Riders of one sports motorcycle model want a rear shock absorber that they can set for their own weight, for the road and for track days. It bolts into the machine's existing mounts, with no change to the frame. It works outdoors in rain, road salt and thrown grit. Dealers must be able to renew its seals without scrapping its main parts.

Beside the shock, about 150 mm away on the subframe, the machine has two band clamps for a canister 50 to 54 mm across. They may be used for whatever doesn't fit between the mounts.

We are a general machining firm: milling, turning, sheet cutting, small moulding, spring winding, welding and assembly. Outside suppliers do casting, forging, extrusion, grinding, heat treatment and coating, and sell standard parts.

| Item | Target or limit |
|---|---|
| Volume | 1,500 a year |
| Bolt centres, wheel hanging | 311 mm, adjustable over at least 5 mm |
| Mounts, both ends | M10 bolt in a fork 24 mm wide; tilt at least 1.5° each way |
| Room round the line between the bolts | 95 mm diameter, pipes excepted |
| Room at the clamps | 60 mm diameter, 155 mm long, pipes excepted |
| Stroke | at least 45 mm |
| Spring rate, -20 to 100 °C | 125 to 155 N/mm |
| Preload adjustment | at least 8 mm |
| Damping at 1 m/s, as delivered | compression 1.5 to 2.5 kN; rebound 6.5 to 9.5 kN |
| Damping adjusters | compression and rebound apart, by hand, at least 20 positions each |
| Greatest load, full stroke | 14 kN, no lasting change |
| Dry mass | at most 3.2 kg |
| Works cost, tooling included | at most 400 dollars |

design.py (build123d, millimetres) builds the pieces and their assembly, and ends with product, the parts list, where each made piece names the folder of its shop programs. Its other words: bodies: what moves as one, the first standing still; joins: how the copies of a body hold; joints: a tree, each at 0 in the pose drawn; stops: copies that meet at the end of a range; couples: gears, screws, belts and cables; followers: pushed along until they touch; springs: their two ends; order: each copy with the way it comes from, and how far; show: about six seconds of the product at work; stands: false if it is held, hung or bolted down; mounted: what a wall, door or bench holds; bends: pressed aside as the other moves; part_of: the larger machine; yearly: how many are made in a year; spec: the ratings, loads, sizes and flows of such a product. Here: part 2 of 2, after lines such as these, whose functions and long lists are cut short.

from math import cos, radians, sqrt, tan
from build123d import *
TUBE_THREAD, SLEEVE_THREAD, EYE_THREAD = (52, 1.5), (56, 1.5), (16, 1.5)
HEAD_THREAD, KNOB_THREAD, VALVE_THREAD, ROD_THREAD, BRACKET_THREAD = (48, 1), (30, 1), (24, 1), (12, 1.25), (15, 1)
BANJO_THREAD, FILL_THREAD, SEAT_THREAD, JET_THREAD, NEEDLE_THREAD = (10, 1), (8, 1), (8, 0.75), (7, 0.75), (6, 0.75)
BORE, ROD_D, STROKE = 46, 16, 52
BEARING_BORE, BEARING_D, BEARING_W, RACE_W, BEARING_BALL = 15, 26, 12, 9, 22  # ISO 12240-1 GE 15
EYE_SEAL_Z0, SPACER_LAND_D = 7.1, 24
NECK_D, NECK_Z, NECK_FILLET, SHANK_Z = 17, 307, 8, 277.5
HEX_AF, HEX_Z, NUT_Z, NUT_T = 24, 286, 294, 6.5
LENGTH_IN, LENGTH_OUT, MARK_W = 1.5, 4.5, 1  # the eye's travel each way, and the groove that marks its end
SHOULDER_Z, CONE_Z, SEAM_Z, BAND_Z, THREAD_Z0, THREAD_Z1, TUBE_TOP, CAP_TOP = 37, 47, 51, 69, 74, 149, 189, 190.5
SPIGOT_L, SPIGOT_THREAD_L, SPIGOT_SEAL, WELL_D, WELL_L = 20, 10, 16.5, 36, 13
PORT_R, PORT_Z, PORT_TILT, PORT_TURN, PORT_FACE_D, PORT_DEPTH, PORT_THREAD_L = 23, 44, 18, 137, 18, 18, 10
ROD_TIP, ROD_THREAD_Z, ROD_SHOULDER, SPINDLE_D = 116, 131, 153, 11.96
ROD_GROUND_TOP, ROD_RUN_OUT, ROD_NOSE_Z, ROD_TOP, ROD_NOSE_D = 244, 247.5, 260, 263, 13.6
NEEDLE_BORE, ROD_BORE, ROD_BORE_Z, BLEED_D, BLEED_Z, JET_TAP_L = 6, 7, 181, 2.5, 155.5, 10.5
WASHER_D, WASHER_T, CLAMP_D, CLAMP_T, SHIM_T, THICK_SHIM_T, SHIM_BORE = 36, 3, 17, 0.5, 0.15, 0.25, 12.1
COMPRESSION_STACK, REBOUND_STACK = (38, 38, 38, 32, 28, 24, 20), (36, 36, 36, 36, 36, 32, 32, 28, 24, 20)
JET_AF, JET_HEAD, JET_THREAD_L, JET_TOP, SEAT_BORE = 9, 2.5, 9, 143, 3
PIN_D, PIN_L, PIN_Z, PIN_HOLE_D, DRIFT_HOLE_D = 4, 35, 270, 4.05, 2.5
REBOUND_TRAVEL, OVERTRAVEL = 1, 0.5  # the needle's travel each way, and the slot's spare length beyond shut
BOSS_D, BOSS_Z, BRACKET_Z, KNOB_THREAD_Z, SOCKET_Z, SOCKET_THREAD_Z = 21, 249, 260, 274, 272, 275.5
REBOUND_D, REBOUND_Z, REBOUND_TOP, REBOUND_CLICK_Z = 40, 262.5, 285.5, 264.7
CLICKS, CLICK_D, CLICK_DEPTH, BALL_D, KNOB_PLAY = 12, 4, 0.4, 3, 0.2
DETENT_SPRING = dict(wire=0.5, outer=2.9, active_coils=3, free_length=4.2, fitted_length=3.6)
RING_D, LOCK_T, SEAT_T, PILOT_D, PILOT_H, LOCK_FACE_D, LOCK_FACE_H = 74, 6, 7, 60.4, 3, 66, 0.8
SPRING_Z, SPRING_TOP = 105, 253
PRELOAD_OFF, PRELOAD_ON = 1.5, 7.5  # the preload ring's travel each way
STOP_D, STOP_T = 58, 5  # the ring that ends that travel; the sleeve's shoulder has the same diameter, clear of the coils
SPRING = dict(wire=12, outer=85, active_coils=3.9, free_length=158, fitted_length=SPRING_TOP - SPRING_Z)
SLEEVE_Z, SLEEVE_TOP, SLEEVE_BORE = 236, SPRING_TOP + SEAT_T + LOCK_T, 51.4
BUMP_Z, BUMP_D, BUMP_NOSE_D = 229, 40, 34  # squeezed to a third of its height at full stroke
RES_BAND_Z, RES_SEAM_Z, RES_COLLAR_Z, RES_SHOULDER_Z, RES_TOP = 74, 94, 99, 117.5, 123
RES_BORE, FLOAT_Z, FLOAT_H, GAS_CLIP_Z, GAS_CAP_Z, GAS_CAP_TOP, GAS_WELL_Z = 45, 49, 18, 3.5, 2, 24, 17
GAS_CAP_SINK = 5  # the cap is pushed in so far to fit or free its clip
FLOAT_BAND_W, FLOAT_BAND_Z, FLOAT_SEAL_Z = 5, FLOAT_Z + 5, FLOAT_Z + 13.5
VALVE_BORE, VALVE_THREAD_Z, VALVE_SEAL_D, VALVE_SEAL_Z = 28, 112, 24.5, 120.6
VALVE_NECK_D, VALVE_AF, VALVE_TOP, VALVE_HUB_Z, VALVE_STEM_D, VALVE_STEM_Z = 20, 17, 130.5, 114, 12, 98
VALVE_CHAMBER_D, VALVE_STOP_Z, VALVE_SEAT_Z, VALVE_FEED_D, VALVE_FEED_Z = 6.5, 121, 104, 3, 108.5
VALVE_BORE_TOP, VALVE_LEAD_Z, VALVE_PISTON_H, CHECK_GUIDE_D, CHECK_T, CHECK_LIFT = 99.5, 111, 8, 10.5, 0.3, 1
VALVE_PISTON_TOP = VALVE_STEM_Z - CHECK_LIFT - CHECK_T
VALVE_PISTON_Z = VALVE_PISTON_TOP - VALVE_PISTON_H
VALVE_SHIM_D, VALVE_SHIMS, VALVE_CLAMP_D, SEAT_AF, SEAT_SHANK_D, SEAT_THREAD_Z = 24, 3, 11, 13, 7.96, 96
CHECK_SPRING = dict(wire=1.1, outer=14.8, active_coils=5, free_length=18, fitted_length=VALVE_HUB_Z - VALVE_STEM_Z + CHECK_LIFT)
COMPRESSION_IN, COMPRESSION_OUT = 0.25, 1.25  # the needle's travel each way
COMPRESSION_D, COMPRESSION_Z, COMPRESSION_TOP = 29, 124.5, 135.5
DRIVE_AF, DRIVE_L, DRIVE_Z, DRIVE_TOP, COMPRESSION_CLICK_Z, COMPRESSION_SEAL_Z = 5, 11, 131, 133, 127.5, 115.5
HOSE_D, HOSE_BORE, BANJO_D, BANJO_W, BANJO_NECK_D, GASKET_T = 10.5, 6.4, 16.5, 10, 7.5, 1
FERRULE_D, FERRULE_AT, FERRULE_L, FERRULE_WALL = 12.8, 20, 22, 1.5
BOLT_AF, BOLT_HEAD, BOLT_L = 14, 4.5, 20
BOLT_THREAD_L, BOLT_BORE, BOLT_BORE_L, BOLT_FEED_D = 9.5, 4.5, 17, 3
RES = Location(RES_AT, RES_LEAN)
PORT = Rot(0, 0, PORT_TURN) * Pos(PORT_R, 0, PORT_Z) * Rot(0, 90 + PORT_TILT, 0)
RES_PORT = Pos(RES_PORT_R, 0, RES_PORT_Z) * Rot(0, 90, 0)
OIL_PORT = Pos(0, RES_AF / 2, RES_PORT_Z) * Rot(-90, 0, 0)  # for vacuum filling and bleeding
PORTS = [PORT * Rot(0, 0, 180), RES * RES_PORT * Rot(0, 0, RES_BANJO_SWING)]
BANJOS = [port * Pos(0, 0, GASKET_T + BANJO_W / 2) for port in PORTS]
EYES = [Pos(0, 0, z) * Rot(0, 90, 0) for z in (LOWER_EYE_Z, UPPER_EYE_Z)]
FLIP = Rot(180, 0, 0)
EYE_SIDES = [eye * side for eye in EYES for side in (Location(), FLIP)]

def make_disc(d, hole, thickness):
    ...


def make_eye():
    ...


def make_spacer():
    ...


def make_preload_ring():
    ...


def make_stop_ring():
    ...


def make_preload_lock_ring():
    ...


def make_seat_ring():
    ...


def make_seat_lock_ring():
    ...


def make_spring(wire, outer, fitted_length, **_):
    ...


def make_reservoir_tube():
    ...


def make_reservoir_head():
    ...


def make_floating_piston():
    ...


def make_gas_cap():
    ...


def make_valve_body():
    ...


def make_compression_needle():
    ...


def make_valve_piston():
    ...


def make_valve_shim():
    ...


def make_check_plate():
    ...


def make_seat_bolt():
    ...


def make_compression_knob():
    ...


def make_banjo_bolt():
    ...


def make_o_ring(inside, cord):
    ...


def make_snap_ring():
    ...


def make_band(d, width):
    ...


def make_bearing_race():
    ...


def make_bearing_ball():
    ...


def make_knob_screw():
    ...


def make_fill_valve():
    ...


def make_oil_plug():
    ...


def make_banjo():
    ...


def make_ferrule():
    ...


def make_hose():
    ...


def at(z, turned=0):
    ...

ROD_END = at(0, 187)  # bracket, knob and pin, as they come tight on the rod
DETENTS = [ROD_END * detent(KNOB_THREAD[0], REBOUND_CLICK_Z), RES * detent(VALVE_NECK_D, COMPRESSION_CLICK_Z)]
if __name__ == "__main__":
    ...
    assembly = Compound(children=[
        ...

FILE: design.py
        Location() * make_eye(),  # Eye-1
        *[eye * make_bearing_race() for eye in EYES],  # Bearing race
        *[eye * make_bearing_ball() for eye in EYES],  # Bearing ball
        *[side * at(RACE_W / 2) * make_snap_ring() for side in EYE_SIDES],  # Snap ring
        *[side * at(EYE_SEAL_Z0 + 1.3) * make_o_ring(21.5, 2.5) for side in EYE_SIDES],  # Eye O-ring

        *[side * make_spacer() for side in EYE_SIDES],  # Spacer
        at(SPRING_Z - SEAT_T - LOCK_T, 13) * make_preload_lock_ring(),  # Preload lock ring-1
        at(SPRING_Z - SEAT_T, 24) * make_preload_ring(),  # Preload ring-1
        at(SPRING_Z + PILOT_H + PRELOAD_ON) * make_stop_ring(),  # Stop ring-1
        at(SPRING_Z, 118) * make_spring(**SPRING),  # Spring-1
        at(SPRING_TOP + SEAT_T, 20) * FLIP * make_seat_ring(),  # Seat ring-1
        at(SLEEVE_TOP, 14) * FLIP * make_seat_lock_ring(),  # Seat lock ring-1
        RES * make_reservoir_tube(),  # Reservoir tube-1
        RES * make_reservoir_head(),  # Reservoir head-1
        RES * make_floating_piston(),  # Floating piston-1
        RES * at(FLOAT_SEAL_Z) * make_o_ring(41, 2.5),  # Floating O-ring-1
        RES * at(FLOAT_BAND_Z - FLOAT_BAND_W / 2) * make_band(RES_BORE, FLOAT_BAND_W),  # Floating band-1
        RES * make_gas_cap(),  # Gas cap-1
        RES * at(GAS_WELL_Z) * make_fill_valve(),  # Fill valve-1
        RES * at(GAS_WELL_Z + 0.6) * make_o_ring(8, 1.5),  # Fill O-ring-1
        RES * OIL_PORT * make_disc(11.5, 8.2, GASKET_T),  # Plug washer-1
        RES * OIL_PORT * at(GASKET_T) * make_oil_plug(),  # Oil plug-1
        RES * make_valve_body(),  # Valve body-1
        RES * at((VALVE_SEAL_Z + RES_TOP) / 2) * make_o_ring(22, 1.5),  # Valve O-ring-1
        RES * make_compression_needle(),  # Compression needle-1
        RES * at(COMPRESSION_SEAL_Z) * make_o_ring(4, 1.5),  # Compression O-ring-1
        RES * at(VALVE_PISTON_TOP + CHECK_T) * make_spring(**CHECK_SPRING),  # Check spring-1
        RES * at(VALVE_PISTON_TOP) * make_check_plate(),  # Check plate-1
        RES * make_valve_piston(),  # Valve piston-1
        RES * at(VALVE_PISTON_Z + VALVE_PISTON_H / 2) * make_o_ring(25, 1.5),  # Valve piston O-ring-1
        *[RES * at(VALVE_PISTON_Z - (k + 1) * SHIM_T) * make_valve_shim() for k in range(VALVE_SHIMS)],  # Valve shim
        RES * make_seat_bolt(),  # Seat bolt-1
        RES * make_compression_knob(),  # Compression knob-1
        RES * at(COMPRESSION_TOP) * make_knob_screw(),  # Knob screw-1
        Location() * make_hose(),  # Hose-1
        *[banjo * make_banjo() for banjo in BANJOS],  # Banjo
        *[banjo * Pos(FERRULE_AT, 0, 0) * Rot(0, 90, 0) * make_ferrule() for banjo in BANJOS],  # Ferrule
        *[port * at(z) * make_disc(13.5, 10.2, GASKET_T) for port in PORTS for z in (0, GASKET_T + BANJO_W)],  # Sealing washer
        *[port * at(2 * GASKET_T + BANJO_W) * make_banjo_bolt() for port in PORTS],  # Banjo bolt
    ])


# ---- The product

ALUMINIUM, STAINLESS, STEEL = "aluminium 6061-T6", "stainless steel 303", "free-cutting steel 11SMnPb30"
SILVER, GOLD, BLACK = "aluminium", "#e8920c anodised aluminium", "#161618 anodised aluminium"
X, Z = Vector(1, 0, 0), Vector(0, 0, 1)


def way(place, direction=Z):
    return (place * Pos(direction)).position - place.position


def thread(size, z0, z1, male, place=Location()):
    return {"male": male, "d": size[0], "pitch": size[1], "from": (place * at(z0)).position, "to": (place * at(z1)).position}


def male(size, z0, z1):
    return thread(size, z0, z1, True)


def female(size, z0, z1, place=Location()):
    return thread(size, z0, z1, False, place)


def made(name, material, finish, *threads, **more):
    folder = name.lower().replace(" ", "_").replace("-", "_")
    return {name: {"folder": folder, "material": material, "finish": finish, **({"threads": list(threads)} if threads else {}), **more}}

def bought(name, what, material=None, finish=None, **more):
    return {name: {"bought": what, **({"material": material, "finish": finish} if material else {}), **more}}


def o_ring(name, size):
    return bought(name, f"ORING {size}", "rubber NBR", "black rubber")

def copies(name, *numbers):
    return [f"{name}-{n}" for n in numbers]


def ones(*names):
    return [f"{name}-1" for name in names]


def put(names, direction=None, travel=40, **more):
    return {"put": names if isinstance(names, list) else [names], **({"from": direction, "travel": travel} if direction else {}), **more}


def group(name, steps, direction, travel):
    return [{"group": name, "steps": steps}, put("@" + name, direction, travel)]


def eye_steps(n):
    """The lower (1) or upper (2) eye: the bearing is pressed in against one snap ring; then the other, seals and spacers."""
    steps = [put(f"Snap ring-{2 * n}", -X), put([f"Bearing race-{n}", f"Bearing ball-{n}"], X), put(f"Snap ring-{2 * n - 1}", X)]
    for k, side in ((2 * n - 1, X), (2 * n, -X)):
        steps += group(f"spacer {k}", [put(f"Spacer-{k}"), put(f"Eye O-ring-{k}", -side)], side, 20)
    return steps


def banjo_steps(n):
    out = way(PORTS[n - 1])
    return [put(f"Sealing washer-{2 * n}", out), put(f"Banjo bolt-{n}", out)]


def joint(name, kind, on, moves, place, limits, **more):
    return {"name": name, "type": kind, "on": on, "moves": moves, "at": place.position, "axis": way(place), "range": limits, **more}


def screw(name, on, moves, place, size, down, up, **more):
    """A screw joint from its travel in mm."""
    return joint(name, "screw", on, moves, place, [-360 * down / size[1], 360 * up / size[1]], pitch=size[1], **more)


UP_RES = way(RES)
ALL_SHIMS = COMPRESSION_STACK + REBOUND_STACK
SHIMS = [f"Shim {d}-{ALL_SHIMS[:k + 1].count(d)}" for k, d in enumerate(ALL_SHIMS)]
TOP_SHIMS, LOWER_SHIMS = SHIMS[:len(COMPRESSION_STACK)], SHIMS[len(COMPRESSION_STACK):]
FLOAT_RANGE = [GAS_CAP_TOP - FLOAT_Z, RES_SEAM_Z - SPIGOT_L - FLOAT_Z - FLOAT_H]
FLOAT_RATIO = (ROD_D / RES_BORE) ** 2  # the floating piston's travel for each mm of stroke
FREE_STROKE = BUMP_Z - CAP_TOP  # until the bump stop is met

product = {
    "name": "Motorcycle rear shock absorber with remote reservoir",
    "yearly": 1500,
    "pieces": {
        **made("Cylinder head", ALUMINIUM, SILVER, male(HEAD_THREAD, SEAM_Z + 2, SEAM_Z + SPIGOT_THREAD_L),
               female(BANJO_THREAD, 0, -PORT_THREAD_L, PORT)),
        **made("Cylinder tube", ALUMINIUM, SILVER, male(TUBE_THREAD, THREAD_Z0, THREAD_Z1),
               female(HEAD_THREAD, SEAM_Z, SEAM_Z + SPIGOT_THREAD_L)),
        **made("Seal head", ALUMINIUM, SILVER),
        **made("End cap", ALUMINIUM, SILVER),
        **made("Top-out ring", "rubber NBR", "black rubber"),
        **made("Rod", "steel C45", "chrome", male(ROD_THREAD, ROD_TIP, ROD_THREAD_Z), male(BRACKET_THREAD, ROD_RUN_OUT, ROD_NOSE_Z),
               female(JET_THREAD, ROD_TIP, ROD_TIP + JET_TAP_L)),
        **made("Piston", ALUMINIUM, SILVER),
        **{k: v for d in sorted(set(ALL_SHIMS)) for k, v in made(f"Shim {d}", "spring steel", "steel", flexible=True).items()},
        **made("Clamp shim", "spring steel", "steel"),
        **made("Stop washer", STEEL, "steel"),
        **made("Jet", "brass C360", "brass", male(JET_THREAD, ROD_TIP + 1.5, ROD_TIP + JET_THREAD_L)),
        **made("Rebound needle", STAINLESS, "stainless steel"),
        **made("Push rod", ALUMINIUM, SILVER),
        **made("Bump stop", "foam", "black foam"),
        **made("Spring sleeve", ALUMINIUM, "#5a524c anodised aluminium", male(SLEEVE_THREAD, SPRING_TOP, SLEEVE_TOP)),
        **made("End bracket", ALUMINIUM, SILVER, female(BRACKET_THREAD, BOSS_Z, ROD_TOP - 1.6), male(KNOB_THREAD, KNOB_THREAD_Z, HEX_Z - 1.5),
               female(EYE_THREAD, SOCKET_THREAD_Z, NUT_Z)),
        **made("Rebound knob", ALUMINIUM, BLACK, female(KNOB_THREAD, KNOB_THREAD_Z + 2 * REBOUND_TRAVEL, REBOUND_TOP)),
        **made("Detent spring", "stainless steel 304", "stainless steel"),
        **made("Lock nut", STEEL, "#929290 zinc steel", female(EYE_THREAD, 0, NUT_T)),
        **made("Eye", ALUMINIUM, SILVER, male(EYE_THREAD, SHANK_Z, NECK_Z - 2)),
        **made("Spacer", STAINLESS, "stainless steel"),
        **made("Preload lock ring", ALUMINIUM, SILVER, female(TUBE_THREAD, 0, LOCK_T)),
        **made("Preload ring", ALUMINIUM, SILVER, female(TUBE_THREAD, 0, SEAT_T + PILOT_H)),
        **made("Stop ring", ALUMINIUM, SILVER, female(TUBE_THREAD, 0, STOP_T)),
        **made("Spring", "spring steel", "#f2a210 paint"),
        **made("Seat ring", ALUMINIUM, SILVER, female(SLEEVE_THREAD, 0, SEAT_T + PILOT_H)),
        **made("Seat lock ring", ALUMINIUM, SILVER, female(SLEEVE_THREAD, 0, LOCK_T)),
        **made("Reservoir tube", ALUMINIUM, GOLD, female(HEAD_THREAD, RES_SEAM_Z - SPIGOT_THREAD_L, RES_SEAM_Z)),
        **made("Reservoir head", ALUMINIUM, GOLD, male(HEAD_THREAD, RES_SEAM_Z - SPIGOT_THREAD_L, RES_SEAM_Z - 2),
               female(VALVE_THREAD, VALVE_THREAD_Z, VALVE_SEAL_Z),
               female(BANJO_THREAD, 0, -PORT_THREAD_L, RES_PORT), female(FILL_THREAD, 0, -PORT_THREAD_L, OIL_PORT)),
        **made("Floating piston", ALUMINIUM, SILVER),
        **made("Gas cap", ALUMINIUM, SILVER, female(FILL_THREAD, GAS_WELL_Z + 1.2, GAS_CAP_TOP)),
        **made("Valve body", ALUMINIUM, SILVER, male(VALVE_THREAD, VALVE_HUB_Z, VALVE_SEAL_Z),
               female(SEAT_THREAD, VALVE_STEM_Z, VALVE_SEAT_Z + 1.5),
               female(NEEDLE_THREAD, VALVE_STOP_Z, VALVE_TOP)),
        **made("Compression needle", STAINLESS, "stainless steel", male(NEEDLE_THREAD, VALVE_STOP_Z, DRIVE_TOP)),
        **made("Check spring", "spring steel", "steel"),
        **made("Check plate", "spring steel", "steel"),
        **made("Valve piston", ALUMINIUM, SILVER),
        **made("Valve shim", "spring steel", "steel", flexible=True),
        **made("Seat bolt", "brass C360", "brass", male(SEAT_THREAD, SEAT_THREAD_Z, VALVE_SEAT_Z)),
        **made("Compression knob", ALUMINIUM, BLACK),
        **made("Banjo bolt", STEEL, "zinc steel", male(BANJO_THREAD, -BOLT_L, BOLT_THREAD_L - BOLT_L)),
        **bought("Guide bush", "PTFE-lined wrapped bush 16x18x10 ISO 3547", "phosphor bronze", "bronze", grams=4),
        **bought("Rod seal", "U-cup rod seal 16x22x4 NBR", "rubber NBR", "black rubber", grams=1),
        **bought("Wiper", "rod wiper 16x22x4/6 NBR", "rubber NBR", "black rubber", grams=1),
        **bought("Piston band", "PTFE piston band 46x7x1.2, split", "PTFE", "dark grey plastic", grams=3, flexible=True),
        **bought("Floating band", "PTFE guide band 45x5x1.2, split", "PTFE", "dark grey plastic", grams=2, flexible=True),
        **bought("Wire clip", "round-wire retaining ring for a 46 bore, 1.6 wire", "stainless spring steel 301", "stainless steel", grams=2,
                 flexible=True),
        **bought("Snap ring", "retaining ring for a 26 bore, 1.2 thick", "stainless spring steel 301", "stainless steel", grams=1,
                 flexible=True),
        **bought("Bearing race", "spherical plain bearing GE 15 UK, stainless", "stainless steel 420", "stainless steel", grams=15),
        **bought("Bearing ball", "spherical plain bearing GE 15 UK, stainless", "stainless steel 420", "stainless steel", grams=15),
        **o_ring("Tube O-ring", "42x2.5"), **o_ring("Band O-ring", "41x1.5"), **o_ring("Rebound O-ring", "3.5x1.5"),
        **o_ring("Eye O-ring", "21.5x2.5"), **o_ring("Push rod O-ring", "5.5x1.5"),
        **o_ring("Floating O-ring", "41x2.5"), **o_ring("Fill O-ring", "8x1.5"), **o_ring("Valve O-ring", "22x1.5"),
        **o_ring("Compression O-ring", "4x1.5"),
        **o_ring("Valve piston O-ring", "25x1.5"),
        **bought("Piston nut, thread lock", "ISO4032 M12x1.25"),
        **bought("Cross pin", f"hardened dowel pin ISO 8734 {PIN_D}x{PIN_L} C1", "stainless steel 420", "stainless steel", grams=3.4),
        **bought("Detent ball", f"BALL {BALL_D}", "stainless steel 420", "stainless steel"),
        **bought("Knob screw", "ISO10642 M3x8", "stainless steel 304", "stainless steel"),
        **bought("Fill valve", "tyre-type gas fill valve M8x1 with cap", "brass C360", "nickel", grams=10,
                 threads=[male(FILL_THREAD, 0, 7)]),
        **bought("Oil plug", "screw plug DIN 908 M8x1", "stainless steel 304", "stainless steel", grams=5, threads=[male(FILL_THREAD, 0, -8)]),
        **bought("Plug washer", "sealing washer DIN 7603 A 8x11.5x1", "aluminium 1050-H14", "aluminium", grams=0.2),
        **bought("Hose", "PTFE hose DN6 with stainless braid, 200 bar", "stainless steel 304", "#a8a094 steel", grams=30),
        **bought("Banjo", "straight crimp banjo 10 mm for DN6 hose", "stainless steel 304", "stainless steel", grams=16),
        **bought("Ferrule", "crimp ferrule for DN6 hose", "stainless steel 304", "stainless steel", grams=7),
        **bought("Sealing washer", "sealing washer DIN 7603 A 10x13.5x1", "aluminium 1050-H14", "aluminium", grams=0.2),
    },
    "bodies": {
        "cylinder": ["Cylinder head-1"],
        "rod": [*ones("Rod", "Piston", "Piston band", "Band O-ring", "Piston nut, thread lock", "Jet", "Bump stop", "Spring sleeve",
                      "End bracket", "Push rod O-ring", "Seat ring", "Seat lock ring", "Detent spring"),
                *TOP_SHIMS, *LOWER_SHIMS, *copies("Clamp shim", 1, 2), *copies("Stop washer", 1, 2)],
        "rebound knob": ["Rebound knob-1"],
        "rebound needle": ones("Rebound needle", "Rebound O-ring", "Push rod", "Cross pin"),
        "rebound ball": ["Detent ball-1"],
        "compression knob": ones("Compression knob", "Knob screw", "Compression needle", "Compression O-ring"),
        "compression ball": ["Detent ball-2"],
        "check plate": ["Check plate-1"],
        "floating piston": ones("Floating piston", "Floating O-ring", "Floating band"),
        "gas cap": [*ones("Gas cap", "Fill valve", "Fill O-ring"), "Tube O-ring-4"],
        "preload ring": ["Preload ring-1"],
        "lock ring": ["Preload lock ring-1"],
        "lock nut": ["Lock nut-1"],
        "eye": ["Eye-1", "Bearing race-2", *copies("Snap ring", 3, 4)],
        "lower mount": ["Bearing ball-1", *copies("Spacer", 1, 2), *copies("Eye O-ring", 1, 2)],
        "upper mount": ["Bearing ball-2", *copies("Spacer", 3, 4), *copies("Eye O-ring", 3, 4)],
    },
    "joins": [
        ["Guide bush-1", "Seal head-1", "press"], ["Wiper-1", "Seal head-1", "snap"], ["Top-out ring-1", "Seal head-1", "snap"],
        ["End cap-1", "Cylinder tube-1", "press"], ["Floating band-1", "Floating piston-1", "snap"],
        # Anaerobic thread lock
        ["Cylinder tube-1", "Cylinder head-1", "glue"], ["Reservoir tube-1", "Reservoir head-1", "glue"],
        ["End bracket-1", "Rod-1", "glue"], ["Piston nut, thread lock-1", "Rod-1", "glue"],
        ["Stop ring-1", "Cylinder tube-1", "glue"],
        ["Wire clip-1", "Cylinder tube-1", "snap"], ["Wire clip-2", "Reservoir tube-1", "snap"], ["Piston band-1", "Piston-1", "snap"],
        ["Rebound needle-1", "Push rod-1", "press"], ["Cross pin-1", "Push rod-1", "press"], ["Bump stop-1", "Rod-1", "press"],
        ["Spring sleeve-1", "End bracket-1", "press"],
        ["Bearing race-1", "Cylinder head-1", "press"], ["Bearing race-2", "Eye-1", "press"],
        *[[f"Snap ring-{k}", "Cylinder head-1" if k < 3 else "Eye-1", "snap"] for k in (1, 2, 3, 4)],
        *[[f"Spacer-{k}", f"Bearing ball-{(k + 1) // 2}", "press"] for k in (1, 2, 3, 4)],
        *[[f"{end}-{k}", "Hose-1", "crimp"] for end in ("Banjo", "Ferrule") for k in (1, 2)],
    ],
    "joints": [
        joint("stroke", "slide", "cylinder", "rod", at(ROD_SHOULDER) * FLIP, [0, STROKE], holds_by="load"),
        joint("float", "slide", "cylinder", "floating piston", RES * at(FLOAT_Z), FLOAT_RANGE,
              holds_by=ones("Floating O-ring", "Reservoir tube")),
        joint("gas cap", "slide", "cylinder", "gas cap", RES * at(GAS_CAP_TOP), [0, GAS_CAP_SINK],
              holds_by=["Tube O-ring-4", "Reservoir tube-1"]),
        joint("check", "slide", "cylinder", "check plate", RES * at(VALVE_PISTON_TOP), [0, CHECK_LIFT]),
        screw("rebound", "rod", "rebound knob", at(PIN_Z), KNOB_THREAD, REBOUND_TRAVEL, REBOUND_TRAVEL,
              holds_by=["Detent ball-1", "Rebound knob-1"]),
        joint("needle", "slide", "rod", "rebound needle", at(PIN_Z), [-REBOUND_TRAVEL, REBOUND_TRAVEL]),
        screw("compression", "cylinder", "compression knob", RES * at(DRIVE_Z), NEEDLE_THREAD, COMPRESSION_IN, COMPRESSION_OUT,
              holds_by=["Detent ball-2", "Compression knob-1"]),
        joint("rebound click", "slide", "rod", "rebound ball", DETENTS[0], [-CLICK_DEPTH, 0]),
        joint("compression click", "slide", "cylinder", "compression ball", DETENTS[1], [-CLICK_DEPTH, 0]),
        screw("preload lock", "cylinder", "lock ring", at(SPRING_Z), TUBE_THREAD, PRELOAD_OFF, 0,
              holds_by=ones("Preload lock ring", "Preload ring")),
        screw("preload", "cylinder", "preload ring", at(SPRING_Z), TUBE_THREAD, PRELOAD_OFF, PRELOAD_ON, after={"preload lock": -360},
              holds_by=ones("Preload lock ring", "Preload ring")),
        screw("length", "rod", "eye", at(NUT_Z), EYE_THREAD, LENGTH_IN, LENGTH_OUT, after={"length lock": 360},
              holds_by=ones("Lock nut", "End bracket")),
        screw("length lock", "eye", "lock nut", at(NUT_Z), EYE_THREAD, 0, LENGTH_IN, holds_by=ones("Lock nut", "End bracket")),
        joint("lower eye", "ball", "cylinder", "lower mount", EYES[0], [-2, 2]),
        joint("upper eye", "ball", "eye", "upper mount", EYES[1], [-2, 2]),
    ],
    "stops": [
        {"joint": "stroke", "at": 0, "between": ones("Stop washer", "Top-out ring")},
        {"joint": "stroke", "at": STROKE, "between": ones("Bump stop", "End cap")},
        {"joint": "float", "at": FLOAT_RANGE[0], "between": ones("Floating piston", "Gas cap")},
        {"joint": "float", "at": FLOAT_RANGE[1], "between": ones("Floating piston", "Reservoir head")},
        {"joint": "gas cap", "at": 0, "between": ["Gas cap-1", "Wire clip-2"]},
        {"joint": "gas cap", "at": GAS_CAP_SINK, "between": ones("Gas cap", "Reservoir tube")},
        {"joint": "check", "at": 0, "between": ones("Check plate", "Valve piston")},
        {"joint": "check", "at": CHECK_LIFT, "between": ones("Check plate", "Valve body")},
        {"joint": "compression", "at": -360 * COMPRESSION_IN / NEEDLE_THREAD[1], "between": ones("Compression needle", "Seat bolt")},
        {"joint": "compression", "at": 360 * COMPRESSION_OUT / NEEDLE_THREAD[1], "between": ones("Compression needle", "Valve body")},
        {"joint": "rebound", "at": -360, "between": ones("Rebound needle", "Jet")},
        {"joint": "rebound", "at": 360, "between": ones("Cross pin", "End bracket")},
        {"joint": "preload", "at": 360 * PRELOAD_ON / TUBE_THREAD[1], "between": ones("Preload ring", "Stop ring")},
    ],
    "couples": [{"follows": "needle", "drive": "rebound", "ratio": KNOB_THREAD[1] / 360, "between": ones("Cross pin", "Rebound knob")}],
    "followers": [
        {"joint": "rebound click", "between": ["Detent ball-1", "Rebound knob-1"], "toward": 1},
        {"joint": "compression click", "between": ["Detent ball-2", "Compression knob-1"], "toward": 1},
    ],
    "bends": [ones("Bump stop", "End cap")],
    "springs": [
        {"copy": "Spring-1", "from": ["preload ring", [0, 0, SPRING_Z]], "to": ["rod", [0, 0, SPRING_TOP]]},
        {"copy": "Check spring-1", "from": ["check plate", (RES * at(VALVE_PISTON_TOP + CHECK_T)).position],
         "to": ["cylinder", (RES * at(VALVE_HUB_Z)).position]},
        *[{"copy": f"Detent spring-{k + 1}", "from": [hub, DETENTS[k].position],
           "to": [ball, (DETENTS[k] * at(DETENT_SPRING["fitted_length"])).position]}
          for k, (hub, ball) in enumerate([("rod", "rebound ball"), ("cylinder", "compression ball")])],
    ],
    "order": [
        put("Cylinder head-1"), *eye_steps(1), put("Tube O-ring-1", Z), put("Cylinder tube-1", Z),
        put("Preload lock ring-1", Z, 110), put("Preload ring-1", Z, 110), put("Stop ring-1", Z, 90),
        *group("rod", [
            put("Rod-1"), *[put(name, -Z) for name in ("Stop washer-1", "Clamp shim-1", *TOP_SHIMS[::-1])],
            *group("piston", [put("Piston-1"), put("Band O-ring-1", Z), put("Piston band-1", Z)], -Z, 40),
            *[put(name, -Z) for name in (*LOWER_SHIMS, "Clamp shim-2", "Stop washer-2", "Piston nut, thread lock-1", "Jet-1")]], Z, 80),
        *group("seal head", [put("Seal head-1"), put("Guide bush-1", -Z), put("Rod seal-1", Z), put("Wiper-1", Z), put("Tube O-ring-2", -Z),
                             put("Top-out ring-1", -Z)], Z, 120),
        put("Wire clip-1", Z, 90), put("End cap-1", Z, 90),
        *group("push rod", [put("Push rod-1"), put("Push rod O-ring-1", Z, 15),
                            *group("needle", [put("Rebound needle-1"), put("Rebound O-ring-1", -Z)], -Z, 20)], Z, 130),
        put("Bump stop-1", Z, 50),
        *group("bracket", [put("End bracket-1"), put("Detent spring-1", way(DETENTS[0])), put("Detent ball-1", way(DETENTS[0])),
                           put("Rebound knob-1", Z), put("Spring sleeve-1", -Z)], Z, 50),
        put("Cross pin-1", -way(ROD_END, X)),
        put("Spring-1", Z, 200), put("Seat ring-1", Z, 50), put("Seat lock ring-1", Z, 50),
        *group("eye", [put("Eye-1"), *eye_steps(2), put("Lock nut-1", -Z)], Z, 30),
        put("Sealing washer-1", way(PORTS[0])),
        *group("hose", [put("Hose-1"), *[put(f"{end}-{k + 1}", -way(BANJOS[k], X)) for end in ("Ferrule", "Banjo") for k in (0, 1)]],
               way(PORTS[0]), 30),
        *banjo_steps(1), put("Sealing washer-3", -way(PORTS[1])),
        *group("reservoir", [
            put("Reservoir head-1"),
            *group("valve", [
                put("Valve body-1"), put("Valve O-ring-1", -UP_RES),
                *group("compression needle", [put("Compression needle-1"), put("Compression O-ring-1", -UP_RES)], -UP_RES, 40)], UP_RES, 45),
            put("Check spring-1", -UP_RES, 45),
            *group("valve piston", [
                put("Seat bolt-1"), *[put(name, UP_RES) for name in copies("Valve shim", 3, 2, 1)], put("Valve piston-1", UP_RES),
                put("Valve piston O-ring-1", UP_RES), put("Check plate-1", UP_RES)], -UP_RES, 40),
            put("Detent spring-2", way(DETENTS[1])), put("Detent ball-2", way(DETENTS[1])), put("Compression knob-1", UP_RES),
            put("Knob screw-1", UP_RES),
            put("Tube O-ring-3", -UP_RES), put("Reservoir tube-1", -UP_RES),
            *group("floating piston", [put("Floating piston-1"), put("Floating O-ring-1", UP_RES), put("Floating band-1", -UP_RES)], -UP_RES, 75),
            *group("gas cap", [put("Gas cap-1"), put("Tube O-ring-4", UP_RES), put("Fill O-ring-1", -UP_RES), put("Fill valve-1", -UP_RES)],
                   -UP_RES, 30),
            put("Wire clip-2", -UP_RES)], -way(PORTS[1]), 30),
        *banjo_steps(2),
        # The damper is evacuated and filled through the oil port, plugged, and charged with nitrogen
        put("Plug washer-1", way(RES * OIL_PORT)), put("Oil plug-1", way(RES * OIL_PORT)),
    ],
    "show": [
        {"move": {"stroke": FREE_STROKE, "float": -FREE_STROKE * FLOAT_RATIO}, "seconds": 1.5},
        {"move": {"stroke": 0, "float": 0}, "seconds": 2.5},
        {"move": {"rebound": -90, "compression": 90}, "seconds": 1.5},
    ],
    "stands": False,
    "mounted": ones("Cylinder head", "Reservoir tube"),
    "part_of": "motorcycle",
    "spec": {
        "grams": 2860,
        "use": "vehicle, outdoor",
        "celsius": [-20, 100],
        "loads": [{"on": "Eye-1", "newtons": 14000, "way": -Z, "at": EYES[1].position}, {"in": "Cylinder tube-1", "bar": 80},
                  {"in": "Reservoir tube-1", "bar": 32}],
        "flows": [
            {"of": "oil", "bar": 12, "in": [BORE / 2 - 2, 0, BLEED_Z], "out": [0, 0, SEAM_Z + SPIGOT_L],
             "open": {"stroke": 20, "rebound": 360, "needle": REBOUND_TRAVEL},
             "shut": {"stroke": 20, "rebound": -360, "needle": -REBOUND_TRAVEL}},
            {"of": "oil", "bar": 12, "in": [0, 0, SEAM_Z + SPIGOT_L], "out": (RES * at(FLOAT_Z + FLOAT_H + 4)).position,
             "open": {"compression": 600}, "shut": {"compression": -120}},
        ],
    },
}
